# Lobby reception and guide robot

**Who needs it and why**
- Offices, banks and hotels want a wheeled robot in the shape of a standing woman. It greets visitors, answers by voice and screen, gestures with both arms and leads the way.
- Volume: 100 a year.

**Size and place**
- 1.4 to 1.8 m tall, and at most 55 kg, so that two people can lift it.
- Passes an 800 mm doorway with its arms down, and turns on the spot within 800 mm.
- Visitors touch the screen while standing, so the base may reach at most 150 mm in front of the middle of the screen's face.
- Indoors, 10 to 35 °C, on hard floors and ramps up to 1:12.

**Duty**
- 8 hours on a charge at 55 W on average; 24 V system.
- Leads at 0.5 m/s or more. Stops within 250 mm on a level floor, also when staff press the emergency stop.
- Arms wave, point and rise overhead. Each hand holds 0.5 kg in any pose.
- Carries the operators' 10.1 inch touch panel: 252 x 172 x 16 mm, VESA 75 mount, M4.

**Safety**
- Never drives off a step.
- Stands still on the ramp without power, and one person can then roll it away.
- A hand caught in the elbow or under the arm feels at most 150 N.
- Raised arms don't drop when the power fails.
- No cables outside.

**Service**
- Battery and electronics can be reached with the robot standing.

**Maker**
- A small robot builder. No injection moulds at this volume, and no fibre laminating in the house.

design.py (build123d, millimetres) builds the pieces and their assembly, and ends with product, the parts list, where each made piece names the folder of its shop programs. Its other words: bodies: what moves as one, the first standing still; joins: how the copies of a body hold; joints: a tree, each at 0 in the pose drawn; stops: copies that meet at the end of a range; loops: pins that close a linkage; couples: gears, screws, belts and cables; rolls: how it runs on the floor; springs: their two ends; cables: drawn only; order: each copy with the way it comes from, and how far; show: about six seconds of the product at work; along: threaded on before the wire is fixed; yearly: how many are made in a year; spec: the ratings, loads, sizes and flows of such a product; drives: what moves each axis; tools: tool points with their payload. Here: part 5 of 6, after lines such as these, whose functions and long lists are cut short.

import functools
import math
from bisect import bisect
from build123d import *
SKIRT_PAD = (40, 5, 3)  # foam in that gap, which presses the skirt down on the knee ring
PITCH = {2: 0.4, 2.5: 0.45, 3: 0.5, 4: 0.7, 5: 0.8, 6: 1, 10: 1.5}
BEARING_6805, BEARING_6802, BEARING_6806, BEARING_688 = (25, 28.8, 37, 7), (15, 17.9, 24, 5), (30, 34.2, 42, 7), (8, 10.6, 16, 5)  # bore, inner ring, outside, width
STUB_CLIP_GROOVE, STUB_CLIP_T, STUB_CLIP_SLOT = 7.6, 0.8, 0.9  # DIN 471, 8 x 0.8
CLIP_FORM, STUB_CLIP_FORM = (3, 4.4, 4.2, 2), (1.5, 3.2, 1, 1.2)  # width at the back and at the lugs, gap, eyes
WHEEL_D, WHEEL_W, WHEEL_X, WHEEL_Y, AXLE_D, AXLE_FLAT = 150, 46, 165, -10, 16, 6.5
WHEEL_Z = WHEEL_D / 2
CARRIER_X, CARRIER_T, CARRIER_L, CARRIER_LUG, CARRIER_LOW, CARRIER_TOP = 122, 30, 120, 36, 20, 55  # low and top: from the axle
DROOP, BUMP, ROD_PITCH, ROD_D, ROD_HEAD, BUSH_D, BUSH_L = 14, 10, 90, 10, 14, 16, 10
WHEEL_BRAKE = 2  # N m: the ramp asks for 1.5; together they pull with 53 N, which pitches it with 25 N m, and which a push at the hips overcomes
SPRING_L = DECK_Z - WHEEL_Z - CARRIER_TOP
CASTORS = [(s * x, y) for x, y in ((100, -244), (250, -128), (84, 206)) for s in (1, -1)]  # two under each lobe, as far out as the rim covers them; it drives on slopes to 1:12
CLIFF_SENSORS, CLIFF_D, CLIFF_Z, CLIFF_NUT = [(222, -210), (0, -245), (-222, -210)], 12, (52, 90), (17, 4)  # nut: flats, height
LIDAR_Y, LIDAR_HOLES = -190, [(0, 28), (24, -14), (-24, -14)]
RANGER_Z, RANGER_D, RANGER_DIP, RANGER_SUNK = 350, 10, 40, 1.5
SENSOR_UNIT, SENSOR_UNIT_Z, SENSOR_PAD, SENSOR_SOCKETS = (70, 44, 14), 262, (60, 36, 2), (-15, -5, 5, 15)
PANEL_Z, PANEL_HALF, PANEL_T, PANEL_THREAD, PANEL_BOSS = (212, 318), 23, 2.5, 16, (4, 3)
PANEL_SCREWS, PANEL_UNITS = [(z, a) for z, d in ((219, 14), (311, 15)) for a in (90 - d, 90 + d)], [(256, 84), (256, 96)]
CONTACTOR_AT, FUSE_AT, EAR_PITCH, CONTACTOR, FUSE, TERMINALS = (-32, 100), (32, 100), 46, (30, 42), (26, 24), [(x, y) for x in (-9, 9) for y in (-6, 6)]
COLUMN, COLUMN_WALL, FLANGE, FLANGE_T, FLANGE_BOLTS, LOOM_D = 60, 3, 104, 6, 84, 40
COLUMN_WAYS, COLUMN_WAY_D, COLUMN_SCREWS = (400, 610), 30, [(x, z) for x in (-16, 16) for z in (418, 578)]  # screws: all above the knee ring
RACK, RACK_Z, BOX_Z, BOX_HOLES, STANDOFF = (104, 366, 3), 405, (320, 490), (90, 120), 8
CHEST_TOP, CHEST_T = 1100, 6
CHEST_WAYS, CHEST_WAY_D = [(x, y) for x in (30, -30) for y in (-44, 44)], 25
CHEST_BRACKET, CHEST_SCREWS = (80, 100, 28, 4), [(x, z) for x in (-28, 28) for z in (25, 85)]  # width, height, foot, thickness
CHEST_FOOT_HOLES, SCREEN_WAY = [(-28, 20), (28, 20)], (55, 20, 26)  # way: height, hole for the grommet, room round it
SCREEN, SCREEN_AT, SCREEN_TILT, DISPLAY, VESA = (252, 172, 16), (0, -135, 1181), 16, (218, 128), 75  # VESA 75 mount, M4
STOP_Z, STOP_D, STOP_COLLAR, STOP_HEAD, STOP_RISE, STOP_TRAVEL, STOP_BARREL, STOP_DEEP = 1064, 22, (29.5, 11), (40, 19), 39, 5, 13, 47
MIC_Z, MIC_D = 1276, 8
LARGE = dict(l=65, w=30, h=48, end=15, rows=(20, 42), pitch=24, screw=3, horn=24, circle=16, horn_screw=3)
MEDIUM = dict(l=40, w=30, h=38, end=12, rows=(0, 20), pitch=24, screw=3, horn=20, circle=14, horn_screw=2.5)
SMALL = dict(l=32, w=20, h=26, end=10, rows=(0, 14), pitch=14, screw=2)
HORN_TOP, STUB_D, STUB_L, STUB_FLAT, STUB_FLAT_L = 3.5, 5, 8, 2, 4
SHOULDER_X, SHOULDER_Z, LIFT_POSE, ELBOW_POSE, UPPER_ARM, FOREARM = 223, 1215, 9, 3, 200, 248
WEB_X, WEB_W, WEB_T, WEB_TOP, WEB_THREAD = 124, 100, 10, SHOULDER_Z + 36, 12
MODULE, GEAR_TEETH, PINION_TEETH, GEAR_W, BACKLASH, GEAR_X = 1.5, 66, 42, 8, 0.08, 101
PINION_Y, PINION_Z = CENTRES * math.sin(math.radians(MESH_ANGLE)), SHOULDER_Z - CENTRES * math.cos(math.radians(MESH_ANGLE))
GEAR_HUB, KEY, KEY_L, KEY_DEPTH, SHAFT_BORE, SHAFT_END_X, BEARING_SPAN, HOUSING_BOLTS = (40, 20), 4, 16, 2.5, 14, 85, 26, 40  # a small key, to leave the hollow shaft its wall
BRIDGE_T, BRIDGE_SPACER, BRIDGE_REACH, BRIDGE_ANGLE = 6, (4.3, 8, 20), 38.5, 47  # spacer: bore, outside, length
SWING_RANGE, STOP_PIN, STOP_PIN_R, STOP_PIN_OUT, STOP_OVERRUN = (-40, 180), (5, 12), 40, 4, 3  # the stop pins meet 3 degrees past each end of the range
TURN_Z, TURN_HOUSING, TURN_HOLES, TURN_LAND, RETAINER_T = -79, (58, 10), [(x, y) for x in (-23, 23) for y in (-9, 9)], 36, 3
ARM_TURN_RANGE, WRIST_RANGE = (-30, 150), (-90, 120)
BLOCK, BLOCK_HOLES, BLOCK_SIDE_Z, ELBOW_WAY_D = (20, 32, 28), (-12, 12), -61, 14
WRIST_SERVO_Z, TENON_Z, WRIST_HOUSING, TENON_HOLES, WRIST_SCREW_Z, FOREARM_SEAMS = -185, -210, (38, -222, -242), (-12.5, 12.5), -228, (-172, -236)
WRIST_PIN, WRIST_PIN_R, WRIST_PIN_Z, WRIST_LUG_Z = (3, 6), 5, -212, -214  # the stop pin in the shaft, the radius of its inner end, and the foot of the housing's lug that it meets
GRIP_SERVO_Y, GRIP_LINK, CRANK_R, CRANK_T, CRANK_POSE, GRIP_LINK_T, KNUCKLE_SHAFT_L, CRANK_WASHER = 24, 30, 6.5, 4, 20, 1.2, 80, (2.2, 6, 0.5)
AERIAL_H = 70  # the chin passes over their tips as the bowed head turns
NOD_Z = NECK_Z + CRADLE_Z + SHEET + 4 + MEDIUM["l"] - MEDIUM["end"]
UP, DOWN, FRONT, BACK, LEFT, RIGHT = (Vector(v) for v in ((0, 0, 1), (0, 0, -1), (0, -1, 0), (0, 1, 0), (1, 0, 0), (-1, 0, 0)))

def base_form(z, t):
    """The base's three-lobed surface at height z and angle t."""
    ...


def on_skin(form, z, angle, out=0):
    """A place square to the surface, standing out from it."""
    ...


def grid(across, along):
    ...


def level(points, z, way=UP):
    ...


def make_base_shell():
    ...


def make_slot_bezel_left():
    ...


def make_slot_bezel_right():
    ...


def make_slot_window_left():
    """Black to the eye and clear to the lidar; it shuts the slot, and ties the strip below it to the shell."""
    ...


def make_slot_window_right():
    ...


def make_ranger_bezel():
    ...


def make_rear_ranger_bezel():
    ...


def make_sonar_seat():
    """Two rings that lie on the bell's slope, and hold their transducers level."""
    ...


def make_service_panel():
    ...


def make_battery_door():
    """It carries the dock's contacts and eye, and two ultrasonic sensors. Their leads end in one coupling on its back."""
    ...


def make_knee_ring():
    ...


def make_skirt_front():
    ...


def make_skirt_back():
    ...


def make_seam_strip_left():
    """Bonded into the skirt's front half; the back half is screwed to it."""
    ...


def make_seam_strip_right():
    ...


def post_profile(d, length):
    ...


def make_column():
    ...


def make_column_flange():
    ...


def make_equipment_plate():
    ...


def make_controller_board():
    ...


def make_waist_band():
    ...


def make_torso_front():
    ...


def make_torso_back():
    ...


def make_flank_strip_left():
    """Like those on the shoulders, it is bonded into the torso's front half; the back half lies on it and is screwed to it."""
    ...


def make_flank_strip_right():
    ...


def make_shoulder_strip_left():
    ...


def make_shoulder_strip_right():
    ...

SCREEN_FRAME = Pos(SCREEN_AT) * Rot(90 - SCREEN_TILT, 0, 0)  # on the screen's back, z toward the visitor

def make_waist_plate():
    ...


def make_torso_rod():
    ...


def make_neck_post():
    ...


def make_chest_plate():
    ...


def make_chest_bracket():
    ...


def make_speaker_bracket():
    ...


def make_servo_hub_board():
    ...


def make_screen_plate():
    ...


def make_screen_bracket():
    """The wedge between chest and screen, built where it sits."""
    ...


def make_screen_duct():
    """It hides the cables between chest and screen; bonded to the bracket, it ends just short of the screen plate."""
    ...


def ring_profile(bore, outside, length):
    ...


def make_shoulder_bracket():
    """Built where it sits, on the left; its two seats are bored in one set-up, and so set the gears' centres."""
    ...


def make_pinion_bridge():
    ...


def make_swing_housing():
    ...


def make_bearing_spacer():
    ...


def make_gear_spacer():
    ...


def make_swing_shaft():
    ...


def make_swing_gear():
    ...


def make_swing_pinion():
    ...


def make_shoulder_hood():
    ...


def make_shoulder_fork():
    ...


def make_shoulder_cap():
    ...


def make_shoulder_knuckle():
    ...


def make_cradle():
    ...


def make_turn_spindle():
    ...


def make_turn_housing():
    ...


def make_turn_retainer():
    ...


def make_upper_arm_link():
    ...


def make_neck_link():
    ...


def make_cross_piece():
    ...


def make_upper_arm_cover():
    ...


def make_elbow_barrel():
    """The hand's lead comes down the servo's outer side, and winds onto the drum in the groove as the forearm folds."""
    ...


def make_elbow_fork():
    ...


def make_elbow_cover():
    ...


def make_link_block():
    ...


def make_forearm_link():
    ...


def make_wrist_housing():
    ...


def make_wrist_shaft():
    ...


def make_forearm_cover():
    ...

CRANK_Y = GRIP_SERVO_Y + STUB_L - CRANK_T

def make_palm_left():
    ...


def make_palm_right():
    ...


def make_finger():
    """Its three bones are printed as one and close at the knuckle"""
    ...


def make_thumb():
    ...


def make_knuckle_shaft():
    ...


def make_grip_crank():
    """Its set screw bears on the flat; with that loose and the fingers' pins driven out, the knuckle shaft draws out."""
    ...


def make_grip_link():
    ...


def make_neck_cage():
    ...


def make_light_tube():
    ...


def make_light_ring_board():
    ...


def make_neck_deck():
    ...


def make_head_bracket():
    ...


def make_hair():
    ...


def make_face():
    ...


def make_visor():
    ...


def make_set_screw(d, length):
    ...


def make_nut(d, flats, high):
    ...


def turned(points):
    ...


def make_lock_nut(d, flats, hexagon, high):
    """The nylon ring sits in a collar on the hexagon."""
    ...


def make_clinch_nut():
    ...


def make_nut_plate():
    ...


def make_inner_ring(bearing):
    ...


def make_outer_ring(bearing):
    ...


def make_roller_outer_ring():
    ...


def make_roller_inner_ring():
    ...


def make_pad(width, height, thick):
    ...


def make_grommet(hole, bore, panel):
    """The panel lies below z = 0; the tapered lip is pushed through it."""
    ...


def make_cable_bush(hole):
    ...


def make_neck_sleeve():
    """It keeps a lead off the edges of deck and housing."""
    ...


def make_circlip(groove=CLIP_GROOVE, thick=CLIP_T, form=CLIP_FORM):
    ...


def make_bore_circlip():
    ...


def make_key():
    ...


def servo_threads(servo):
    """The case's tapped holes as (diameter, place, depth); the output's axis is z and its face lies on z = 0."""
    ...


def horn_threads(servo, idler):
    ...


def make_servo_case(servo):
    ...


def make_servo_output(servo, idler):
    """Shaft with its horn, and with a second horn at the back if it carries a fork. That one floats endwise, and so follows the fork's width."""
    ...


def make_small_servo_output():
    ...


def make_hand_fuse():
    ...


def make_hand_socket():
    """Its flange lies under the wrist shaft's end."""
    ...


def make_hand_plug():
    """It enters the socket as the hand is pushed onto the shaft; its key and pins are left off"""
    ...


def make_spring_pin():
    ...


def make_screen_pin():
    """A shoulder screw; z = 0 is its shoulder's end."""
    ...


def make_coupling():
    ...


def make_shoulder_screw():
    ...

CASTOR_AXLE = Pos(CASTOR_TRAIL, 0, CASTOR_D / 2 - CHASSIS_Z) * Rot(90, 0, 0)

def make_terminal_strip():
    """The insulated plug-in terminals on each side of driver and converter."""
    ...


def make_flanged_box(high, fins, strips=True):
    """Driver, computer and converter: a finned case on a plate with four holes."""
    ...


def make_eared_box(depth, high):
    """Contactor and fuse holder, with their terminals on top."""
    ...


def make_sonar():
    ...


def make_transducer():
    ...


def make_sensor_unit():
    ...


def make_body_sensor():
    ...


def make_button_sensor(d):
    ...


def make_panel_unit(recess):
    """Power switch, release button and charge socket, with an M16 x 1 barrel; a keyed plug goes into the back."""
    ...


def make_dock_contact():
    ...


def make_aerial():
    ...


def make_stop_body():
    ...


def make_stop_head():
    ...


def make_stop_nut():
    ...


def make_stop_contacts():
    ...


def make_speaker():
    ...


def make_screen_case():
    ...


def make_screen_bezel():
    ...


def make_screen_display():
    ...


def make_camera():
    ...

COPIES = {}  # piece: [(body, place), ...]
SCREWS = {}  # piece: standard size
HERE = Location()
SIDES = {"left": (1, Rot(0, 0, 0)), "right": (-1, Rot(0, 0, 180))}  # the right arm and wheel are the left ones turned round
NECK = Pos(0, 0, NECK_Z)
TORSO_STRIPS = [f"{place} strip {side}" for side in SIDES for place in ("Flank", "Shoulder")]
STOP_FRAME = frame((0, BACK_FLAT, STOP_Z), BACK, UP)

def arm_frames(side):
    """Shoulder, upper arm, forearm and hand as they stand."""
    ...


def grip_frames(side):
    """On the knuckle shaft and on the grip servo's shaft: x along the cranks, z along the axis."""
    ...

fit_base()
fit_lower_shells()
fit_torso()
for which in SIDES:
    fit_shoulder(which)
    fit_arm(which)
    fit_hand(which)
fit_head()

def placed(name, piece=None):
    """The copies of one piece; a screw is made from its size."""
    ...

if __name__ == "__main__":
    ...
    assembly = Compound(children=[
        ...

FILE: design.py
        *placed("Main fuse", make_eared_box(*FUSE)),  # Main fuse
        *placed("Contactor screw"),  # Contactor screw
        *placed("Column", make_column()),  # Column
        *placed("Column grommet", make_grommet(COLUMN_WAY_D, 24, COLUMN_WALL)),  # Column grommet
        *placed("Knee coupling", make_coupling()),  # Knee coupling
        *placed("Column flange", make_column_flange()),  # Column flange
        *placed("Column foot screw"),  # Column foot screw
        *placed("Equipment plate", make_equipment_plate()),  # Equipment plate
        *placed("Equipment plate screw"),  # Equipment plate screw
        *placed("Wheel driver", make_flanged_box(32, 9)),  # Wheel driver
        *placed("Driver terminals", make_terminal_strip()),  # Driver terminals
        *placed("Navigation computer", make_flanged_box(40, 9, False)),  # Navigation computer
        *placed("Servo converter", make_flanged_box(36, 9)),  # Servo converter
        *placed("Converter terminals", make_terminal_strip()),  # Converter terminals
        *placed("Equipment screw"),  # Equipment screw
        *placed("Board spacer", turned(ring_profile(3.2, 6, STANDOFF))),  # Board spacer
        *placed("Controller board", make_controller_board()),  # Controller board
        *placed("Controller screw"),  # Controller screw
        *placed("Base shell", make_base_shell()),  # Base shell
        *placed("Slot bezel left", make_slot_bezel_left()),  # Slot bezel left
        *placed("Slot bezel right", make_slot_bezel_right()),  # Slot bezel right
        *placed("Slot window left", make_slot_window_left()),  # Slot window left
        *placed("Slot window right", make_slot_window_right()),  # Slot window right
        *placed("Ranger bezel", make_ranger_bezel()),  # Ranger bezel
        *placed("Rear ranger bezel", make_rear_ranger_bezel()),  # Rear ranger bezel
        *placed("Sonar seat", make_sonar_seat()),  # Sonar seat
        *placed("Service panel", make_service_panel()),  # Service panel
        *placed("Battery door", make_battery_door()),  # Battery door
        *placed("Door coupling", make_coupling()),  # Door coupling
        *placed("Knee ring", make_knee_ring()),  # Knee ring
        *placed("Skirt front", make_skirt_front()),  # Skirt front
        *placed("Skirt back", make_skirt_back()),  # Skirt back
        *placed("Seam strip left", make_seam_strip_left()),  # Seam strip left
        *placed("Seam strip right", make_seam_strip_right()),  # Seam strip right
        *placed("Waist band", make_waist_band()),  # Waist band
        *placed("Skirt pad", make_pad(*SKIRT_PAD)),  # Skirt pad
        *placed("Rim screw"),  # Rim screw
        *placed("Bezel screw"),  # Bezel screw
        *placed("Bezel nut", make_lock_nut(3, 5.5, 2.4, 4)),  # Bezel nut
        *placed("Panel screw"),  # Panel screw
        *placed("Door screw"),  # Door screw
        *placed("Panel nut plate", make_nut_plate()),  # Panel nut plate
        *placed("Skirt screw"),  # Skirt screw
        *placed("Skirt nut plate", make_nut_plate()),  # Skirt nut plate
        *placed("Knee screw"),  # Knee screw
        *placed("Ultrasonic sensor", make_transducer()),  # Ultrasonic sensor
        *placed("Rear sonar", make_sonar()),  # Rear sonar
        *placed("Dock eye", make_button_sensor(RANGER_D)),  # Dock eye
        *placed("Sensor pad", make_pad(*SENSOR_PAD)),  # Sensor pad
        *placed("Sensor unit", make_sensor_unit()),  # Sensor unit
        *placed("Infrared ranger", make_button_sensor(RANGER_D)),  # Infrared ranger
        *placed("Body sensor", make_body_sensor()),  # Body sensor
        *placed("Power switch", make_panel_unit(0.8)),  # Power switch
        *placed("Charge socket", make_panel_unit(9)),  # Charge socket
        *placed("Panel nut", make_nut(PANEL_THREAD, 19, 3)),  # Panel nut
        *placed("Dock contact", make_dock_contact()),  # Dock contact
        *placed("Dock nut", make_nut(6, 10, 5.2)),  # Dock nut
        *placed("Waist plate", make_waist_plate()),  # Waist plate
        *placed("Column head screw"),  # Column head screw
        *placed("Band screw"),  # Band screw
        *placed("Torso rod", make_torso_rod()),  # Torso rod
        *placed("Rod foot screw"),  # Rod foot screw
        *placed("Rod head screw"),  # Rod head screw
        *placed("Chest plate", make_chest_plate()),  # Chest plate
        *placed("Chest grommet", make_grommet(CHEST_WAY_D, 19, CHEST_T)),  # Chest grommet
        *placed("Chest bracket", make_chest_bracket()),  # Chest bracket
        *placed("Screen grommet", make_grommet(SCREEN_WAY[1], 15, CHEST_BRACKET[3])),  # Screen grommet
        *placed("Chest bracket screw"),  # Chest bracket screw
        *placed("Speaker bracket", make_speaker_bracket()),  # Speaker bracket
        *placed("Speaker bracket screw"),  # Speaker bracket screw
        *placed("Loudspeaker", make_speaker()),  # Loudspeaker
        *placed("Speaker screw"),  # Speaker screw
        *placed("Hub spacer", turned(ring_profile(3.2, 6, STANDOFF))),  # Hub spacer
        *placed("Servo hub board", make_servo_hub_board()),  # Servo hub board
        *placed("Hub screw"),  # Hub screw
        *placed("Torso front", make_torso_front()),  # Torso front
        *placed("Torso back", make_torso_back()),  # Torso back
        *placed("Flank strip left", make_flank_strip_left()),  # Flank strip left
        *placed("Flank strip right", make_flank_strip_right()),  # Flank strip right
        *placed("Shoulder strip left", make_shoulder_strip_left()),  # Shoulder strip left
        *placed("Shoulder strip right", make_shoulder_strip_right()),  # Shoulder strip right
        *placed("Torso seam screw"),  # Torso seam screw
        *placed("Torso nut plate", make_nut_plate()),  # Torso nut plate
        *placed("Release button", make_panel_unit(0.8)),  # Release button
        *placed("Release nut", make_nut(PANEL_THREAD, 19, 3)),  # Release nut
        *placed("Screen bracket", make_screen_bracket()),  # Screen bracket
        *placed("Screen duct", make_screen_duct()),  # Screen duct
        *placed("Chest screw"),  # Chest screw
        *placed("Back screw"),  # Back screw
        *placed("Screen plate", make_screen_plate()),  # Screen plate
        *placed("Screen case", make_screen_case()),  # Screen case
        *placed("Screen bezel", make_screen_bezel()),  # Screen bezel
        *placed("Screen display", make_screen_display()),  # Screen display
        *placed("Screen screw"),  # Screen screw
        *placed("Screen side screw"),  # Screen side screw
        *placed("Screen pin", make_screen_pin()),  # Screen pin
        *placed("Microphone", make_button_sensor(MIC_D)),  # Microphone
        *placed("Stop button body", make_stop_body()),  # Stop button body
        *placed("Stop button head", make_stop_head()),  # Stop button head
        *placed("Stop button contacts", make_stop_contacts()),  # Stop button contacts
        *placed("Stop button nut", make_stop_nut()),  # Stop button nut
        *placed("Shoulder bracket", make_shoulder_bracket()),  # Shoulder bracket
        *placed("Shoulder bracket screw"),  # Shoulder bracket screw
        *placed("Stop pin", turned(post_profile(*STOP_PIN))),  # Stop pin
        *placed("Gear pin", turned(post_profile(*STOP_PIN))),  # Gear pin
        *placed("Swing housing", make_swing_housing()),  # Swing housing
        *placed("Swing housing screw"),  # Swing housing screw
        *placed("Swing outer ring", make_outer_ring(BEARING_6805)),  # Swing outer ring
        *placed("Bearing spacer", make_bearing_spacer()),  # Bearing spacer
        *placed("Swing servo case", make_servo_case(LARGE)),  # Swing servo case
        *placed("Swing servo screw"),  # Swing servo screw
        *placed("Swing servo output", make_servo_output(LARGE, False)),  # Swing servo output
        *placed("Swing pinion", make_swing_pinion()),  # Swing pinion
        *placed("Pinion screw"),  # Pinion screw
        *placed("Pinion outer ring", make_outer_ring(BEARING_6806)),  # Pinion outer ring
        *placed("Pinion inner ring", make_inner_ring(BEARING_6806)),  # Pinion inner ring
        *placed("Pinion bridge", make_pinion_bridge()),  # Pinion bridge
        *placed("Bridge outer ring", make_outer_ring(BEARING_688)),  # Bridge outer ring
        *placed("Bridge inner ring", make_inner_ring(BEARING_688)),  # Bridge inner ring
        *placed("Pinion circlip", make_circlip(STUB_CLIP_GROOVE, STUB_CLIP_T, STUB_CLIP_FORM)),  # Pinion circlip
        *placed("Bridge spacer", turned(ring_profile(*BRIDGE_SPACER))),  # Bridge spacer
        *placed("Bridge screw"),  # Bridge screw
        *placed("Swing inner ring", make_inner_ring(BEARING_6805)),  # Swing inner ring
        *placed("Swing shaft", make_swing_shaft()),  # Swing shaft
        *placed("Gear spacer", make_gear_spacer()),  # Gear spacer
        *placed("Gear key", make_key()),  # Gear key
        *placed("Swing gear", make_swing_gear()),  # Swing gear
        *placed("Swing circlip", make_circlip()),  # Swing circlip
        *placed("Shoulder hood", make_shoulder_hood()),  # Shoulder hood
        *placed("Shoulder fork", make_shoulder_fork()),  # Shoulder fork
        *placed("Cable bush", make_cable_bush(SHAFT_BORE)),  # Cable bush
        *placed("Neck sleeve", make_neck_sleeve()),  # Neck sleeve
        *placed("Shoulder fork screw"),  # Shoulder fork screw
        *placed("Lift horn screw"),  # Lift horn screw
        *placed("Shoulder cap", make_shoulder_cap()),  # Shoulder cap
        *placed("Cap screw"),  # Cap screw
        *placed("Lift servo output", make_servo_output(LARGE, True)),  # Lift servo output
        *placed("Lift servo case", make_servo_case(LARGE)),  # Lift servo case
        *placed("Shoulder knuckle", make_shoulder_knuckle()),  # Shoulder knuckle
        *placed("Knuckle screw"),  # Knuckle screw
        *placed("Cradle", make_cradle()),  # Cradle
        *placed("Cradle screw"),  # Cradle screw
        *placed("Cradle side screw"),  # Cradle side screw
        *placed("Turn spindle", make_turn_spindle()),  # Turn spindle
        *placed("Spindle screw"),  # Spindle screw
        *placed("Turn inner ring", make_roller_inner_ring()),  # Turn inner ring
        *placed("Turn circlip", make_circlip()),  # Turn circlip
        *placed("Turn servo output", make_servo_output(MEDIUM, False)),  # Turn servo output
        *placed("Turn outer ring", make_roller_outer_ring()),  # Turn outer ring
        *placed("Turn housing", make_turn_housing()),  # Turn housing
        *placed("Turn retainer", make_turn_retainer()),  # Turn retainer
        *placed("Turn servo case", make_servo_case(MEDIUM)),  # Turn servo case
        *placed("Turn housing screw"),  # Turn housing screw
        *placed("Upper arm link", make_upper_arm_link()),  # Upper arm link
        *placed("Link screw"),  # Link screw
        *placed("Cross piece", make_cross_piece()),  # Cross piece
        *placed("Upper arm cover", make_upper_arm_cover()),  # Upper arm cover
        *placed("Upper cover screw"),  # Upper cover screw
        *placed("Elbow servo case", make_servo_case(LARGE)),  # Elbow servo case
        *placed("Elbow barrel", make_elbow_barrel()),  # Elbow barrel
        *placed("Barrel screw"),  # Barrel screw
        *placed("Elbow servo output", make_servo_output(LARGE, True)),  # Elbow servo output
        *placed("Elbow fork", make_elbow_fork()),  # Elbow fork
        *placed("Elbow horn screw"),  # Elbow horn screw
        *placed("Link block", make_link_block()),  # Link block
        *placed("Elbow bush", make_cable_bush(ELBOW_WAY_D)),  # Elbow bush
        *placed("Block screw"),  # Block screw
        *placed("Elbow cover", make_elbow_cover()),  # Elbow cover
        *placed("Elbow cover screw"),  # Elbow cover screw
        *placed("Forearm link", make_forearm_link()),  # Forearm link
        *placed("Forearm top screw"),  # Forearm top screw
        *placed("Tenon screw"),  # Tenon screw
        *placed("Wrist servo screw"),  # Wrist servo screw
        *placed("Wrist servo case", make_servo_case(SMALL)),  # Wrist servo case
        *placed("Wrist housing", make_wrist_housing()),  # Wrist housing
        *placed("Wrist outer ring", make_outer_ring(BEARING_6802)),  # Wrist outer ring
        *placed("Wrist circlip", make_bore_circlip()),  # Wrist circlip
        *placed("Hand fuse", make_hand_fuse()),  # Hand fuse
        *placed("Forearm cover", make_forearm_cover()),  # Forearm cover
        *placed("Forearm cover screw"),  # Forearm cover screw
        *placed("Forearm side screw"),  # Forearm side screw
        *placed("Wrist servo output", make_small_servo_output()),  # Wrist servo output
        *placed("Wrist inner ring", make_inner_ring(BEARING_6802)),  # Wrist inner ring
        *placed("Wrist shaft", make_wrist_shaft()),  # Wrist shaft
        *placed("Wrist stop pin", turned(post_profile(*WRIST_PIN))),  # Wrist stop pin
        *placed("Hand socket", make_hand_socket()),  # Hand socket
        *placed("Hand plug", make_hand_plug()),  # Hand plug
        *placed("Wrist set screw", make_set_screw(3, 5)),  # Wrist set screw
        *placed("Palm left", make_palm_left()),  # Palm left
        *placed("Hand screw"),  # Hand screw
        *placed("Thumb", make_thumb()),  # Thumb
        *placed("Grip servo case", make_servo_case(SMALL)),  # Grip servo case
        *placed("Grip servo screw"),  # Grip servo screw
        *placed("Grip servo output", make_small_servo_output()),  # Grip servo output
        *placed("Crank washer", turned(ring_profile(*CRANK_WASHER))),  # Crank washer
        *placed("Crank screw"),  # Crank screw
        *placed("Grip crank", make_grip_crank()),  # Grip crank
        *placed("Crank set screw", make_set_screw(2, 4)),  # Crank set screw
        *placed("Crank pin", make_shoulder_screw()),  # Crank pin
        *placed("Grip link", make_grip_link()),  # Grip link
        *placed("Knuckle shaft", make_knuckle_shaft()),  # Knuckle shaft
        *placed("Finger", make_finger()),  # Finger
        *placed("Finger pin", make_spring_pin()),  # Finger pin
        *placed("Palm right", make_palm_right()),  # Palm right
        *placed("Neck post", make_neck_post()),  # Neck post
        *placed("Neck post screw"),  # Neck post screw

        *placed("Neck cage", make_neck_cage()),  # Neck cage
        *placed("Collar screw"),  # Collar screw
        *placed("Aerial", make_aerial()),  # Aerial
        *placed("Aerial nut", make_nut(6, 10, 3.2)),  # Aerial nut
        *placed("Light ring board", make_light_ring_board()),  # Light ring board
        *placed("Light ring screw"),  # Light ring screw
        *placed("Light tube", make_light_tube()),  # Light tube
        *placed("Neck deck", make_neck_deck()),  # Neck deck
        *placed("Neck deck screw"),  # Neck deck screw
        *placed("Neck link", make_neck_link()),  # Neck link
        *placed("Nod servo case", make_servo_case(MEDIUM)),  # Nod servo case
        *placed("Nod servo output", make_servo_output(MEDIUM, True)),  # Nod servo output
        *placed("Head bracket", make_head_bracket()),  # Head bracket
        *placed("Hair", make_hair()),  # Hair
        *placed("Face", make_face()),  # Face
        *placed("Visor", make_visor()),  # Visor
        *placed("Nod horn screw"),  # Nod horn screw
        *placed("Hair screw"),  # Hair screw
        *placed("Face nut", make_clinch_nut()),  # Face nut
        *placed("Face screw"),  # Face screw
        *placed("Camera", make_camera()),  # Camera
        *placed("Camera screw"),  # Camera screw
    ])

# ================================================================ the product
BLUE, WHITE, SILVER, BLACK = "#17126b paint", "white paint", "silver paint", "black paint"
STEEL, SHEET_ALU, BAR_ALU = "mild steel S235", "aluminium 5052-H32", "aluminium 6061-T6"
MADE = [  # "resin" is the tough, ABS-like grade, which takes knocks and thread-forming screws
    ("ABS", BLUE, ["Base shell", "Skirt front", "Skirt back", "Torso front", "Torso back"]),
    ("resin", BLUE, ["Service panel", "Battery door", "Rear ranger bezel", "Upper arm cover", "Forearm cover"]),
    ("resin", WHITE, ["Slot bezel left", "Slot bezel right", "Ranger bezel", "Waist band", "Neck cage", "Hair", "Face"]),
    ("resin", SILVER, ["Knee ring", "Sonar seat", "Shoulder hood", "Shoulder knuckle", "Elbow barrel", "Elbow cover", "Palm left", "Palm right", "Finger", "Thumb"]),
    ("resin", "grey plastic", ["Seam strip left", "Seam strip right", *TORSO_STRIPS]),
    ("resin", BLACK, ["Screen duct"]),
    ("resin", "#14124a plastic", ["Visor"]),  # a tinted clear grade, polished
    ("resin", "#101010 plastic", ["Slot window left", "Slot window right"]),  # the same, dyed black and clear to infrared
    ("acrylic", "#2a2ae6 plastic", ["Light tube"]),
    (STEEL, BLACK, ["Chassis plate", "Deck", "Column", "Column flange", "Screen bracket", "Screen plate"]),
    (STEEL, "zinc steel", ["Rim bracket", "Battery strap", "Battery stop", "Battery clamp", "Equipment plate"]),
    ("structural steel S355", "zinc steel", ["Shoulder fork"]),  # S355MC, the grade for tight bends
    (SHEET_ALU, "aluminium", ["Waist plate", "Chest plate", "Chest bracket", "Speaker bracket", "Pinion bridge", "Cradle", "Turn retainer", "Upper arm link", "Neck link", "Cross piece", "Elbow fork",
                              "Forearm link", "Neck deck", "Head bracket"]),
    (BAR_ALU, "aluminium", ["Deck post", "Shell post", "Torso rod", "Neck post", "Wheel carrier", "Shoulder bracket", "Swing housing", "Bearing spacer", "Gear spacer", "Shoulder cap",
                            "Turn housing", "Link block", "Wrist housing"]),
    ("aluminium 7075-T6", "aluminium", ["Swing gear", "Turn spindle", "Wrist shaft"]),
    ("steel C45", "blackened steel", ["Swing shaft", "Swing pinion"]),
    ("stainless steel 303", "stainless steel", ["Guide rod", "Knuckle shaft"]),
    ("stainless steel 304", "stainless steel", ["Grip crank"]),
    ("phosphor bronze", "bronze", ["Grip link"]),
    ("spring steel", "blackened steel", ["Wheel spring"]),
    ("FR4", "green", ["Controller board", "Servo hub board", "Light ring board"]),
]


def thread(d, at, depth, male=False, pitch=None):
    return {"male": male, "d": d, "pitch": pitch or PITCH[d], "from": list(at.position), "to": list((at * Pos(0, 0, -depth)).position)}


def unit(name, material, finish, grams, threads=()):
    return {"bought": name, "material": material, "finish": finish, "grams": grams, "threads": list(threads)}


def servo_unit(joint, servo, rating, idler=False):
    finish, grams = {65: ("#b8741a paint", 175), 40: ("black plastic", 110), 32: ("black plastic", 36)}[servo["l"]]
    name = "RS-485 bus servo 12 V, {l} x {w} x {h}, steel gears, multi-turn, absolute encoder, ".format(**servo)
    name += f"{rating[0]} N m rated, {rating[1]} N m peak, {rating[2] // 6} rpm" + ", 8.5 A plugs" * ("horn" in servo) + ", idler horn with 0.8 of end float" * idler
    horn = horn_threads(servo, idler) if "horn" in servo else [(2, Pos(0, 0, STUB_L), 6)]
    share = 0.12 if "horn" in servo else 0.1
    return {f"{joint} servo case": unit(name, "aluminium", finish, round(grams * (1 - share)), [thread(*t) for t in servo_threads(servo)]),
            f"{joint} servo output": unit(name, "steel", "steel", round(grams * share), [thread(*t) for t in horn])}


# Servos: rated and peak torque in N m, degrees a second under rated load. Swing and side lift have the large servo with a slower gear train, whose teeth limit its peak.
LARGE_FAST, LARGE_SLOW, MEDIUM_RATING, SMALL_RATING = (5, 14.7, 120), (7.5, 14.7, 60), (3.6, 7, 60), (0.5, 1.5, 90)
HUB_MOTOR = f"brushless hub motor wheel 150 x 46, 24 V 200 W, Hall sensors and encoder, 5 N m rated, 13 N m peak, with spring-applied brake {WHEEL_BRAKE} N m, 24 V 6 W"
DRIVER, CONVERTER = "dual hub motor driver 24 V, 2 x 15 A, RS-485, enable input", "DC converter 24 V to 12 V, 40 A, enable input"
LOOM_COUPLING = unit("wire-to-wire coupling, 8 poles at 3 mm, 8.5 A, keyed and coded, self-adhesive", "PA6", "black plastic", 5)
PANEL_NUT = unit("panel nut M16 x 1", "brass", "chrome", 3, [thread(PANEL_THREAD, Pos(0, 0, 3), 3, pitch=1)])
CASTOR = "swivel castor, stem or bolt hole 50 x 18, M10 x 15, 40 kg"
PANEL = "Android touch panel 10.1 inch, 24 V 12 W, with amplifier and Wi-Fi, VESA 75"
STOP = "emergency stop button 22 mm, 40 mm head, twist release, 2 NC"
THIN_BEARING, ROLLER_BEARING = "sealed ball bearing 6806-2RS, 30 x 42 x 7", "crossed roller bearing 25 x 41 x 8, split outer ring, 3.83 kN"
CIRCLIP = {**unit("shaft circlip DIN 471 25 x 1.2, groove 23.9 x 1.3", "spring steel", "blackened steel", 1.8), "flexible": True}
CABLE_BUSH = unit("flanged cable bush 12 x 14 x 9, nylon", "PA6", "black plastic", 0.5)
SPACER = unit("spacer sleeve 3.2 x 6 x 8, nylon", "PA6", "white plastic", 0.2)
NUT_PLATE = unit("bonding fastener, M3 nut 4 high on a 12 mm plate", "stainless steel", "stainless steel", 1.3, [thread(3, Pos(0, 0, 4), 4)])
BOUGHT = {  # machine screws without a lock nut, and set screws, have a dry locking patch on their threads
    **{piece: {"bought": size} for piece, size in SCREWS.items()},
    **{f"{joint} {ring} ring": {"bought": f"BEARING {size}"} for joint, size in (("Swing", 6805), ("Bridge", 688), ("Wrist", 6802)) for ring in ("inner", "outer")},
    "Pinion inner ring": unit(THIN_BEARING, "bearing steel", "steel", 11), "Pinion outer ring": unit(THIN_BEARING, "bearing steel", "steel", 14),
    "Turn inner ring": unit(ROLLER_BEARING, "bearing steel", "steel", 21), "Turn outer ring": unit(ROLLER_BEARING, "bearing steel", "steel", 29),
    "Stop pin": {"bought": "ISO2338 5x12"}, "Gear pin": {"bought": "ISO2338 5x12"}, "Bridge spacer": unit("aluminium round spacer M4 x 20, plain, outside 8", "aluminium", "aluminium", 1.9),
    "Castor nut": unit("serrated flange nut M10, class 8, zinc plated, DIN 6923", "steel", "zinc steel", 13, [thread(10, Pos(0, 0, 10), 10)]),
    "Panel nut plate": NUT_PLATE, "Skirt nut plate": NUT_PLATE, "Torso nut plate": NUT_PLATE, "Bezel nut": {"bought": "ISO10511 M3"},
    "Face nut": {"bought": "CLINCH M3"}, "Dock nut": {"bought": "ISO4032 M6"}, "Aerial nut": {"bought": "ISO4035 M6"},
    "Axle set screw": {"bought": "ISO4026 M6x12"}, "Wrist set screw": {"bought": "ISO4026 M3x5"}, "Wrist stop pin": {"bought": "ISO2338 3x6"}, "Crank set screw": {"bought": "ISO4026 M2x4"},
    "Swing circlip": CIRCLIP, "Turn circlip": CIRCLIP, "Board spacer": SPACER, "Hub spacer": SPACER,
    **{f"{place} grommet": {**unit(f"push-in rubber grommet with tapered lip, for a {hole} mm hole, bore {bore}, {panel} mm panel", "rubber", "black rubber", grams), "flexible": True}
       for place, hole, bore, panel, grams in (("Deck", 30, 24, 4, 3.6), ("Column", 30, 24, 3, 3.3), ("Chest", 25, 19, 6, 3.5), ("Screen", 20, 15, 3, 2.2))},
    "Elbow bush": CABLE_BUSH, "Cable bush": CABLE_BUSH, "Neck sleeve": unit("slit nylon cable sleeve 6 mm, cut to length", "PA6", "black plastic", 0.1),
    "Pinion circlip": {**unit("shaft circlip DIN 471 8 x 0.8, groove 7.6 x 0.9", "spring steel", "blackened steel", 0.2), "flexible": True},
    "Wrist circlip": {**unit("inverted bore circlip JV 24 x 1.2, groove 25.2 x 1.3", "spring steel", "blackened steel", 1.6), "flexible": True},
    "Hand fuse": unit("in-line subminiature fuse 2 A in a self-adhesive sleeve", "PA6", "black plastic", 1), "Knee coupling": LOOM_COUPLING, "Door coupling": LOOM_COUPLING,
    "Hand socket": unit("miniature circular socket 9 mm, 4 poles, 3 A, keyed", "PA6", "black plastic", 1.2), "Hand plug": unit("miniature circular plug 9 mm, 4 poles, 3 A, keyed", "PA6", "black plastic", 1),
    "Finger pin": unit("coiled spring pin ISO 8750 2 x 16", "spring steel", "steel", 0.3),
    "Screen pin": unit("shoulder screw 4 x 6, M3", "stainless steel", "stainless steel", 1.6, [thread(3, HERE, 4, True)]),
    "Gear key": unit("parallel key DIN6885 A 4 x 4 x 16, steel C45", "steel", "steel", 1.9),
    "Guide bush": unit("sintered bronze bush 10 x 16 x 10", "sintered bronze", "bronze", 8),
    "Crank washer": unit("large washer M2, 2.2 x 6 x 0.5", "stainless steel", "stainless steel", 0.1),
    "Crank pin": unit("shoulder screw 3 x 1.7, M2", "stainless steel", "stainless steel", 0.4, [thread(2, HERE, 3.5, True)]),
    **servo_unit("Swing", LARGE, LARGE_SLOW), **servo_unit("Lift", LARGE, LARGE_SLOW, True), **servo_unit("Elbow", LARGE, LARGE_FAST, True),
    **servo_unit("Turn", MEDIUM, MEDIUM_RATING), **servo_unit("Nod", MEDIUM, MEDIUM_RATING, True), **servo_unit("Wrist", SMALL, SMALL_RATING), **servo_unit("Grip", SMALL, SMALL_RATING),
    "Hub motor stator": unit(HUB_MOTOR, "steel", "steel", 1600), "Hub motor rotor": unit(HUB_MOTOR, "aluminium", BLACK, 950), "Hub motor tyre": unit(HUB_MOTOR, "rubber", "black rubber", 270),
    "Castor head": unit(CASTOR, "zinc steel", "zinc steel", 37, [thread(10, Pos(0, 0, 15), 15, True)]), "Castor fork": unit(CASTOR, "zinc steel", "zinc steel", 57),
    "Castor wheel": unit(CASTOR, "rubber", "black rubber", 32),
    "Battery": unit("lithium iron phosphate battery pack 24 V 20 Ah, with protection board, thermistor and RS-485", "plastic", "#1f62c4 plastic", 5000),
    "Battery pad": unit("self-adhesive EPDM foam pad 56 x 36 x 6", "foam", "black rubber", 2), "Sensor pad": unit("double-sided foam pad 60 x 36 x 2", "foam", "black rubber", 1),
    "Skirt pad": unit("self-adhesive EPDM foam pad 40 x 5 x 3", "foam", "black rubber", 0.1),
    "Lidar": unit("360 degree scanning lidar, 5 V 2.5 W, USB", "plastic", "black plastic", 190, [thread(3, at, 8) for at in level(LIDAR_HOLES, 0, DOWN)]),
    "Contactor": unit("contactor 24 V coil, 80 A", "plastic", "black plastic", 70), "Main fuse": unit("fuse holder with 40 A fuse", "plastic", "red plastic", 35),
    "Wheel driver": unit(DRIVER, "aluminium", BLACK, 420), "Driver terminals": unit(DRIVER, "PA6", "green plastic", 15),
    "Navigation computer": unit("fanless computer 9 to 36 V, 15 W", "aluminium", "aluminium", 700),
    "Servo converter": unit(CONVERTER, "aluminium", "aluminium", 620), "Converter terminals": unit(CONVERTER, "PA6", "green plastic", 15),
    "Ultrasonic sensor": unit("ultrasonic transducer 10 mm, 40 kHz", "plastic", "black plastic", 1), "Rear sonar": unit("ultrasonic sensor 16 mm, 40 kHz, 5 V", "aluminium", "aluminium", 6),
    "Infrared ranger": unit("infrared time-of-flight ranger 10 mm, 4 x 4 zones over 45 degrees, 2 m, 60 Hz, 5 V", "plastic", "light grey plastic", 3),
    "Sensor unit": unit("10-channel interface for ranging sensors, 5 V, RS-485", "plastic", "black plastic", 40),
    "Dock eye": unit("infrared beacon receiver 10 mm, 38 kHz, 5 V", "plastic", "black plastic", 3),
    "Cliff sensor": unit("infrared distance switch M12 x 1, set to 90 mm, 5 V", "plastic", "black plastic", 12, [thread(CLIFF_D, Pos(0, 0, 35), 35, True, 1)]),
    "Cliff nut": unit("panel nut M12 x 1", "brass", "chrome", 4, [thread(CLIFF_D, Pos(0, 0, CLIFF_NUT[1]), CLIFF_NUT[1], pitch=1)]),
    "Body sensor": unit("passive infrared sensor with dome, 5 V", "plastic", "white plastic", 5), "Microphone": unit("panel microphone 8 mm", "aluminium", "aluminium", 2),
    "Power switch": unit("latching push switch 16 mm, 24 V 3 A", "stainless steel", "stainless steel", 14, [thread(PANEL_THREAD, HERE, 16, True, 1)]),
    "Charge socket": unit("circular socket 16 mm, 2 poles, 7 A", "zinc", "chrome", 12, [thread(PANEL_THREAD, HERE, 16, True, 1)]),
    "Release button": unit("momentary push button 16 mm, 2 NO, 24 V 3 A", "stainless steel", "stainless steel", 14, [thread(PANEL_THREAD, HERE, 16, True, 1)]),
    "Panel nut": PANEL_NUT, "Release nut": PANEL_NUT,
    "Dock contact": unit("domed charging contact M6 x 16", "brass", "brass", 11, [thread(6, HERE, 16, True)]),
    "Aerial": unit(f"Wi-Fi stub aerial {AERIAL_H} mm, M6 stud", "plastic", "black plastic", 8, [thread(6, HERE, 12, True)]),
    "Loudspeaker": unit("boxed loudspeaker 62 mm, 4 ohm, 5 W", "plastic", "black plastic", 90),
    "Camera": unit("USB camera module 1280 x 720, 5 V", "plastic", "black plastic", 6),
    "Screen case": unit(PANEL, "aluminium", "aluminium", 800, [thread(4, at, 8) for at in level(grid(VESA, VESA), 0, DOWN)]),
    "Screen bezel": unit(PANEL, "plastic", "black plastic", 50), "Screen display": unit(PANEL, "glass", "#e4f0fa paint", 130),
    "Stop button body": unit(STOP, "PA6", "black plastic", 14, [thread(STOP_D, Pos(0, 0, -0.5), STOP_BARREL - 0.5, True, 1.5)]), "Stop button head": unit(STOP, "PA6", "red plastic", 14),
    "Stop button nut": unit(STOP, "PA6", "grey plastic", 4, [thread(STOP_D, Pos(0, 0, -2), 6, pitch=1.5)]), "Stop button contacts": unit(STOP, "PA6", "grey plastic", 28),
}


def named(pieces, *bodies):
    """The copies of one piece or several, on these bodies only if any are given; a side's name stands for all its bodies."""
    return [f"{piece}-{k}" for piece in ([pieces] if isinstance(pieces, str) else pieces) for k, (body, _) in enumerate(COPIES[piece], 1)
            if not bodies or body in bodies or body.split()[0] in bodies]


def one(piece, *bodies):
    return named(piece, *bodies)[0]


def place_of(copy):
    piece, _, k = copy.rpartition("-")
    return COPIES[piece][int(k) - 1][1]


def share(pieces, side):
    """One side's half of the copies of a piece that is fixed to the frame."""
    copies = named(pieces)
    return copies[:len(copies) // 2] if side == "left" else copies[len(copies) // 2:]


def point(at, *xyz):
    return [round(v, 3) for v in (at * Pos(*xyz)).position]


def toward(at, way):
    return [round(v, 6) for v in (at * Pos(way)).position - at.position]


def hinge(name, on, moves, at, axis, span=None, **more):
    return {"name": name, "type": "hinge", "on": on, "moves": moves, "at": point(at, 0, 0, 0), "axis": toward(at, axis), **({"range": span} if span else {}), **more}


def drive(joint, by, rated, peak, speed, brake=False):
    return {"joint": joint, "by": by, "rated": rated, "peak": peak, "speed": speed, "brake": brake}


def servo_pair(joint, k):
    return [f"{joint} servo case-{k}", f"{joint} servo output-{k}"]


JOINTS = [hinge("head turn", "frame", "neck", NECK, UP, [-85, 85]), hinge("head nod", "neck", "head", Pos(0, 0, NOD_Z), LEFT, [-15, 15]),
          {"name": "stop button", "type": "slide", "on": "frame", "moves": "stop button", "at": point(STOP_FRAME, 0, 0, 0), "axis": list(FRONT), "range": [0, STOP_TRAVEL],
           "holds_by": ["Stop button head-1", "Stop button body-1"]}]
# An arm's peaks and speeds are the limits set in its servos: past them it gives way to a push, before a fork or link would bend. The swing's gears raise its servo's torque by 66 to 42, less a tenth.
# Toward the body the side lift is limited to 3 N m, 65 N at the cuff's lip. Swung above the level, the arm falls outward, so the controller adds what its weight and payload ask in that pose.
# The nod's 3 N m are 50 N at the chin.
ELBOW_LIMIT = 3.5  # N m, set in its servo: forearm, hand and payload ask for 3.1; in the crook it gives 90 N at the cuff's bevel, and 130 N at the barrel; where its weight helps the forearm fold, the controller allows only 0.5
DRIVES = [drive("head turn", servo_pair("Turn", 3), *MEDIUM_RATING), drive("head nod", servo_pair("Nod", 1), 2, 3, 30)]
STOPS, LOOPS, COUPLES, SPRINGS, TOOLS, WHEELS = [], [], [], [], [], []
JOINS = [["Column-1", flange, "weld"] for flange in named("Column flange")]  # MIG fillets
JOINS += [["Visor-1", "Hair-1", "glue"]]  # a tape that peels off, for the face's screws lie behind it
JOINS += [[nut, "Head bracket-1", "press"] for nut in named("Face nut")]
JOINS += [[piece, "Base shell-1", "glue"] for piece in named(["Ranger bezel", "Rear ranger bezel", "Panel nut plate", "Sonar seat", "Sensor pad"])]
JOINS += [[piece, f"Sonar seat-{k // 2 + 1}", "glue"] for k, piece in enumerate(named("Ultrasonic sensor"))]
JOINS += [[piece, bezel, "glue"] for piece, bezel in zip(named("Infrared ranger"), named(["Ranger bezel", "Ranger bezel", "Rear ranger bezel"]))]
JOINS += [[piece, "Battery door-1", "glue"] for piece in named(["Rear sonar", "Dock eye", "Door coupling"])] + [[piece, "Column-1", "glue"] for piece in named("Knee coupling")]
JOINS += [[strip, "Torso front-1", "glue"] for strip in named(TORSO_STRIPS)]
JOINS += [[sleeve, "Turn housing-3", "glue"] for sleeve in named("Neck sleeve")]
JOINS += [[nut, f"{place} strip {side}-1", "glue"] for side in SIDES for nut, place in zip(share("Torso nut plate", side), ("Flank", "Flank", "Shoulder"))]
JOINS += [[pad, "Waist band-1", "glue"] for pad in named("Skirt pad")]
JOINS += [[piece, f"Seam strip {side}-1", "glue"] for side in SIDES for piece in ["Skirt front-1", *share("Skirt nut plate", side)]]
JOINS += [["Body sensor-1", "Skirt front-1", "glue"], ["Screen duct-1", "Screen bracket-1", "glue"],
          ["Screen display-1", "Screen case-1", "glue"], ["Screen bezel-1", "Screen case-1", "glue"], ["Microphone-1", "Torso front-1", "glue"], ["Cable bush-3", "Head bracket-1", "glue"],
          ["Battery pad-1", "Battery stop-1", "glue"], ["Battery pad-2", "Battery clamp-1", "glue"], ["Sensor unit-1", "Sensor pad-1", "glue"]]
JOINS += [[ring, spindle, "press"] for ring, spindle in zip(named("Turn inner ring"), named("Turn spindle"))]
for n in range(1, len(CASTORS) + 1):
    swivel = place_of(f"Castor head-{n}")
    JOINTS += [hinge(f"castor {n} swivel", "frame", f"castor {n}", swivel, UP), hinge(f"castor {n} roll", f"castor {n}", f"castor wheel {n}", swivel * Pos(CASTOR_AXLE.position), FRONT)]
    WHEELS.append([f"castor {n} roll", f"Castor wheel-{n}"])
for n, (which, (hand, _)) in enumerate(SIDES.items(), 1):
    shoulder, upper, fore, wrist = arm_frames(which)
    lever, motor = grip_frames(which)
    of = lambda name: f"{which} {name}"
    JOINTS += [
        {"name": of("springing"), "type": "slide", "on": "frame", "moves": of("carrier"), "at": [hand * CARRIER_X, WHEEL_Y, WHEEL_Z], "axis": list(UP), "range": [-DROOP, BUMP]},
        hinge(of("wheel"), of("carrier"), of("wheel"), Pos(hand * WHEEL_X, WHEEL_Y, WHEEL_Z), LEFT),
        hinge(of("swing"), "frame", of("shoulder"), Pos(hand * WEB_X, 0, SHOULDER_Z), RIGHT, list(SWING_RANGE)),
        hinge(of("swing servo"), "frame", of("pinion"), Pos(hand * GEAR_X, hand * PINION_Y, PINION_Z), RIGHT),  # 355 degrees from stop to stop, so within one turn of its absolute encoder
        hinge(of("lift"), of("shoulder"), of("knuckle"), shoulder, FRONT, [8 - LIFT_POSE, 88 - LIFT_POSE]),  # from 8 degrees, where the hand clears the hip and the cuff's lip the disc
        hinge(of("arm turn"), of("knuckle"), of("upper arm"), upper * Pos(0, 0, TURN_Z), UP * hand, list(ARM_TURN_RANGE)),
        hinge(of("elbow"), of("upper arm"), of("forearm"), fore, BACK, [-ELBOW_POSE, 110 - ELBOW_POSE], after={of("arm turn"): 90}),  # it is free at any turn, but folds toward the body as it hangs, so the controller turns the arm first
        hinge(of("wrist"), of("forearm"), of("hand"), fore * Pos(0, 0, WRIST_HOUSING[2]), UP * hand, list(WRIST_RANGE)),
        hinge(of("grip"), of("hand"), of("crank"), motor * Pos(0, 0, -hand * CRANK_Y), DOWN, [-10, 50]),
        hinge(of("grip link"), of("crank"), of("grip link"), motor * Pos(CRANK_R, 0, -hand * (CRANK_Y + CRANK_T)), DOWN),
        hinge(of("knuckles"), of("hand"), of("fingers"), lever, DOWN)]
    LOOPS.append({"between": [of("grip link"), of("fingers")], "at": point(lever, CRANK_R, 0, -hand * (CRANK_Y + CRANK_T)), "axis": toward(lever, DOWN)})
    COUPLES.append({"follows": of("swing servo"), "drive": of("swing"), "ratio": -GEAR_TEETH / PINION_TEETH, "between": [f"Swing pinion-{n}", f"Swing gear-{n}"]})
    DRIVES += [drive(of("wheel"), [f"Hub motor stator-{n}", f"Hub motor rotor-{n}"], 5, 13, 916, brake=True), drive(of("swing"), servo_pair("Swing", n), 10, 14, 38),
               drive(of("lift"), servo_pair("Lift", n), LARGE_SLOW[0], 12, 45), drive(of("arm turn"), servo_pair("Turn", n), *MEDIUM_RATING), drive(of("elbow"), servo_pair("Elbow", n), ELBOW_LIMIT, ELBOW_LIMIT, 69),
               drive(of("wrist"), servo_pair("Wrist", n), *SMALL_RATING), drive(of("grip"), servo_pair("Grip", n), *SMALL_RATING)]
    STOPS += [{"joint": of("springing"), "at": -DROOP, "between": [f"Wheel carrier-{n}", "Chassis plate-1"]},
              {"joint": of("springing"), "at": BUMP, "between": [one("Guide bush", which), f"Guide rod-{3 * n - 2}"]}]
    SPRINGS += [{"copy": spring, "from": [of("carrier"), point(place_of(spring), 0, 0, 0)], "to": ["frame", point(place_of(spring), 0, 0, SPRING_L)]} for spring in share("Wheel spring", which)]
    TOOLS.append({"on": f"Palm {which}-1", "at": point(wrist, -20, 0, -95), "payload_kg": 0.5})
    WHEELS.append([of("wheel"), f"Hub motor tyre-{n}"])
    JOINS += [[bush, f"Wheel carrier-{n}", "press"] for bush in named("Guide bush", which)]
    JOINS += [[ring, f"Swing housing-{n}", "press"] for ring in share("Swing outer ring", which)] + [[ring, f"Swing shaft-{n}", "press"] for ring in named("Swing inner ring", which)]
    JOINS += [[pin, f"Shoulder bracket-{n}", "press"] for pin in share("Stop pin", which)] + [[f"Gear pin-{n}", f"Swing gear-{n}", "press"]]
    JOINS += [[f"Pinion outer ring-{n}", f"Shoulder bracket-{n}", "press"], [f"Pinion inner ring-{n}", f"Swing pinion-{n}", "press"], [f"Bridge outer ring-{n}", f"Pinion bridge-{n}", "press"]]
    JOINS += [[f"Wrist outer ring-{n}", f"Wrist housing-{n}", "press"], [f"Wrist inner ring-{n}", f"Wrist shaft-{n}", "press"], [f"Thumb-{n}", f"Palm {which}-1", "glue"],
              [f"Elbow bush-{n}", f"Link block-{n}", "glue"], [f"Cable bush-{n}", f"Shoulder fork-{n}", "glue"], [f"Hand fuse-{n}", f"Elbow servo case-{n}", "glue"]]
    JOINS += [[f"Wrist stop pin-{n}", f"Wrist shaft-{n}", "press"]]
    JOINS += [[f"Hand socket-{n}", f"Wrist shaft-{n}", "glue"], [f"Hand plug-{n}", f"Palm {which}-1", "glue"]] + [[pin, f"Knuckle shaft-{n}", "press"] for pin in named("Finger pin", which)]


def put(copies, way=None, travel=0):
    copies = [copies] if isinstance(copies, str) else copies
    return [{"put": copies, **({"from": list(way), "travel": travel} if way is not None else {})}]


def along_axis(copies, travel=30, sense=1):
    """Screws, nuts and the like come along their own axes; those that lie alike share a step."""
    ways = {}
    for copy in copies:
        ways.setdefault(tuple(toward(place_of(copy), UP * sense)), []).append(copy)
    return [step for way, alike in ways.items() for step in put(alike, way, travel)]


def screw_in(pieces, *bodies):
    return along_axis(named(pieces, *bodies))


def group(name, steps_aside, way, travel):
    return [{"group": name, "steps": steps_aside}, *put("@" + name, way, travel)]


def base_order():
    order = put("Chassis plate-1")
    for n in range(1, len(CASTORS) + 1):
        order += put([f"Castor {part}-{n}" for part in ("head", "fork", "wheel")], DOWN, 30)
    order += screw_in("Castor nut") + put(named(["Lidar", "Rim bracket", "Deck post", "Battery strap", "Cliff sensor"]), UP, 30) + screw_in("Cliff nut")
    order += group("battery stop", put("Battery stop-1") + along_axis(["Battery pad-1"], 10), UP, 30) + screw_in(["Lidar screw", "Strap screw", "Battery stop screw", "Rim bracket screw"])
    for n, (side, (hand, _)) in enumerate(SIDES.items(), 1):
        bushes = named("Guide bush", side)
        order += group(f"{side} wheel unit", put(f"Wheel carrier-{n}") + put(bushes[:2], UP, 25) + put(bushes[2:], DOWN, 45)
                       + put([f"Hub motor {part}-{n}" for part in ("stator", "rotor", "tyre")], LEFT * hand, 40) + screw_in("Axle set screw", side), UP, 220)
    order += put(named("Guide rod"), UP, 130) + screw_in("Chassis screw") + put(named("Wheel spring"), UP, 100)
    deck = put("Deck-1") + screw_in("Deck grommet") + group("column", put("Column-1") + put("Column flange-1", DOWN, 20) + put("Column flange-2", UP, 20), UP, 30)
    deck += put(named(["Shell post", "Contactor", "Main fuse"]), UP, 30) + screw_in(["Column foot screw", "Shell post screw", "Contactor screw", "Column grommet", "Knee coupling"])
    order += group("deck", deck, UP, 40) + screw_in("Deck screw")
    order += along_axis(named("Equipment plate"), 20) + screw_in("Equipment plate screw") + along_axis(named(["Navigation computer", "Board spacer"]), 60)
    order += put(named(["Wheel driver", "Driver terminals"]), FRONT, 60) + put(named(["Servo converter", "Converter terminals"]), BACK, 60)
    order += along_axis(named("Controller board"), 60) + screw_in(["Equipment screw", "Controller screw"])
    shell = put("Base shell-1") + screw_in(["Panel nut plate", "Sonar seat"]) + screw_in("Ultrasonic sensor") + put("Ranger bezel-1", FRONT, 30) + put("Rear ranger bezel-1", BACK, 30)
    shell += screw_in("Infrared ranger") + screw_in("Sensor pad") + screw_in("Sensor unit")
    for side in SIDES:
        shell += put(f"Slot bezel {side}-1", FRONT, 100) + put(f"Slot window {side}-1", BACK, 40)
    order += group("base shell", shell + screw_in("Bezel screw") + screw_in("Bezel nut"), UP, 830)  # its sensors are wired to their unit first; the one lead is drawn up through the top, to a knee coupling
    order += screw_in("Rim screw") + put("Knee ring-1", UP, 480) + screw_in("Knee screw")
    order += group("waist", put("Waist plate-1") + put(named("Torso rod"), UP, 20) + screw_in("Rod foot screw"), UP, 40) + screw_in("Column head screw")
    return order + group("waist band", put("Waist band-1") + put(named("Skirt pad"), DOWN, 10), UP, 280) + screw_in("Band screw")


def turn_joint_steps(n, at, above, below, link):
    """From the spindle down to the servo, and the cradle on top. The links are screwed to the servos' sides first, so they take their true width; the holes in their flanges take up its error."""
    up, down, links = toward(at, UP), toward(at, DOWN), named(link, below)
    order = put(f"Turn housing-{n}") + put([f"Turn outer ring-{n}", f"Turn inner ring-{n}"], down, 15) + put(f"Turn spindle-{n}", up, 40) + put(f"Turn circlip-{n}", down, 15)
    order += put("Neck deck-1" if link == "Neck link" else f"Turn retainer-{n}", down, 20)
    frame_steps = put(servo_pair("Turn", n)) + put(links[0], toward(place_of(links[0]), LEFT), 20)
    if link == "Upper arm link":
        frame_steps += put(f"Cross piece-{n}", toward(place_of(links[1]), LEFT), 20) + put(servo_pair("Elbow", n), toward(place_of(links[1]), LEFT), 20)
    frame_steps += put(links[1], toward(place_of(links[1]), LEFT), 20) + screw_in("Link screw", below)
    order += group(f"{below} links", frame_steps, down, 20) + screw_in("Spindle screw", above) + screw_in("Turn housing screw", below)
    return order + put(f"Cradle-{n}", up, 20) + screw_in("Cradle screw", above)


def swing_order(n, side):
    """The servo's screws are tightened last, once its horn sits in the pinion."""
    hand = SIDES[side][0]
    out, inward, inner, outer, spacers = LEFT * hand, RIGHT * hand, named("Swing inner ring", side), share("Swing outer ring", side), named("Gear spacer", side)
    rings = lambda place: [f"{place} outer ring-{n}", f"{place} inner ring-{n}"]
    order = put(f"Shoulder bracket-{n}") + put(share("Stop pin", side), inward, 15) + put(rings("Pinion"), out, 15) + put(f"Swing pinion-{n}", inward, 30) + put(servo_pair("Swing", n), out, 20)
    order += screw_in("Pinion screw", side) + put(share("Bridge spacer", side), inward, 10)
    order += group(f"{side} bridge", put(f"Pinion bridge-{n}") + put(rings("Bridge"), out, 10), inward, 15) + along_axis(share("Bridge screw", side), 45)
    order += put(f"Pinion circlip-{n}", inward, 10) + along_axis(share("Swing servo screw", side))
    cartridge = put(f"Swing housing-{n}") + put([outer[1], inner[1]], inward, 35) + put([f"Bearing spacer-{n}", spacers[1]], inward, 30) + put([outer[0], inner[0]], inward, 15)
    order += group(f"{side} swing bearing", cartridge + put(f"Swing shaft-{n}", out, 75), out, 45) + along_axis(share("Swing housing screw", side)) + put(spacers[0], inward, 45) + put(f"Gear key-{n}", DOWN, 10)
    order += group(f"{side} gear", put(f"Swing gear-{n}") + put(f"Gear pin-{n}", out, 15), inward, 35) + put(f"Swing circlip-{n}", inward, 15)
    return group(f"{side} swing drive", order, UP, 30) + along_axis(share("Shoulder bracket screw", side))


def torso_order():
    chest = put("Chest plate-1") + screw_in("Chest grommet") + swing_order(1, "left") + swing_order(2, "right")
    chest += put(named("Speaker bracket"), DOWN, 20) + screw_in("Speaker bracket screw") + along_axis(named("Loudspeaker"), 30) + screw_in("Speaker screw")
    chest += put(named(["Neck post", "Chest bracket", "Hub spacer"]), UP, 20) + put("Servo hub board-1", UP, 200) + screw_in(["Neck post screw", "Chest bracket screw", "Hub screw", "Screen grommet"])
    order = group("chest", chest, UP, 200) + screw_in("Rod head screw")
    cage = put("Neck cage-1") + put(named("Aerial"), UP, 14) + screw_in("Aerial nut") + put("Light ring board-1", UP, 110) + screw_in("Light ring screw") + put("Light tube-1", UP, 110)
    order += group("neck cage", cage, UP, 30) + along_axis(named("Collar screw"), 130)
    neck = turn_joint_steps(3, NECK, "neck", "frame", "Neck link") + put(named("Neck sleeve"), UP, 20) + put(servo_pair("Nod", 1), UP, 30) + screw_in("Cradle side screw", "neck")
    return order + group("neck drive", neck, UP, 70) + screw_in("Neck deck screw")


def covers_order():
    """These go on last, so they come off with all else in place. With the skirt off, each equipment plate lifts out through the knee ring.
    The battery slides out through its door, with the robot standing. Screen, torso back, service panel and door are plugged while they are held 100 off their seats, on the loom's spare loops;
    the body sensor is plugged at its knee coupling before the skirt's back goes on."""
    front = put("Torso front-1") + screw_in("Microphone") + put(named(TORSO_STRIPS), BACK, 40) + screw_in("Torso nut plate")
    order = group("torso front", front, FRONT, 220) + put("Screen bracket-1", FRONT, 20) + screw_in("Chest screw") + put("Screen duct-1", FRONT, 20)
    screen = put(named(["Screen case", "Screen bezel", "Screen display"])) + along_axis(["Screen plate-1"], 20, -1) + screw_in("Screen screw")
    order += group("screen", screen, toward(SCREEN_FRAME, UP), 40) + screw_in(["Screen side screw", "Screen pin"])
    back = put("Torso back-1") + put(named(["Stop button body", "Stop button head"]), BACK, 40) + put("Stop button nut-1", FRONT, 20) + put("Stop button contacts-1", FRONT, 20)
    order += group("torso back", back + put("Release button-1", BACK, 40) + screw_in("Release nut"), BACK, 220) + screw_in("Torso seam screw") + screw_in("Back screw")
    front = put("Skirt front-1") + screw_in("Body sensor") + put(named(["Seam strip left", "Seam strip right"]), BACK, 40) + screw_in("Skirt nut plate")
    order += group("skirt front", front, FRONT, 180) + put("Skirt back-1", BACK, 160) + screw_in("Skirt screw")
    panel = put("Service panel-1") + along_axis(named(["Power switch", "Charge socket"]), 40) + screw_in("Panel nut")
    order += group("service panel", panel, toward(on_skin(base_form, PANEL_UNITS[0][0], 90), UP), 60) + screw_in("Panel screw")
    order += put("Battery-1", BACK, 380) + group("battery clamp", put("Battery clamp-1") + along_axis(["Battery pad-2"], 10), BACK, 180) + screw_in("Battery clamp screw")
    door = put("Battery door-1") + screw_in(["Dock contact", "Dock eye", "Rear sonar", "Door coupling"]) + screw_in("Dock nut")
    return order + group("battery door", door, BACK, 60) + screw_in("Door screw")
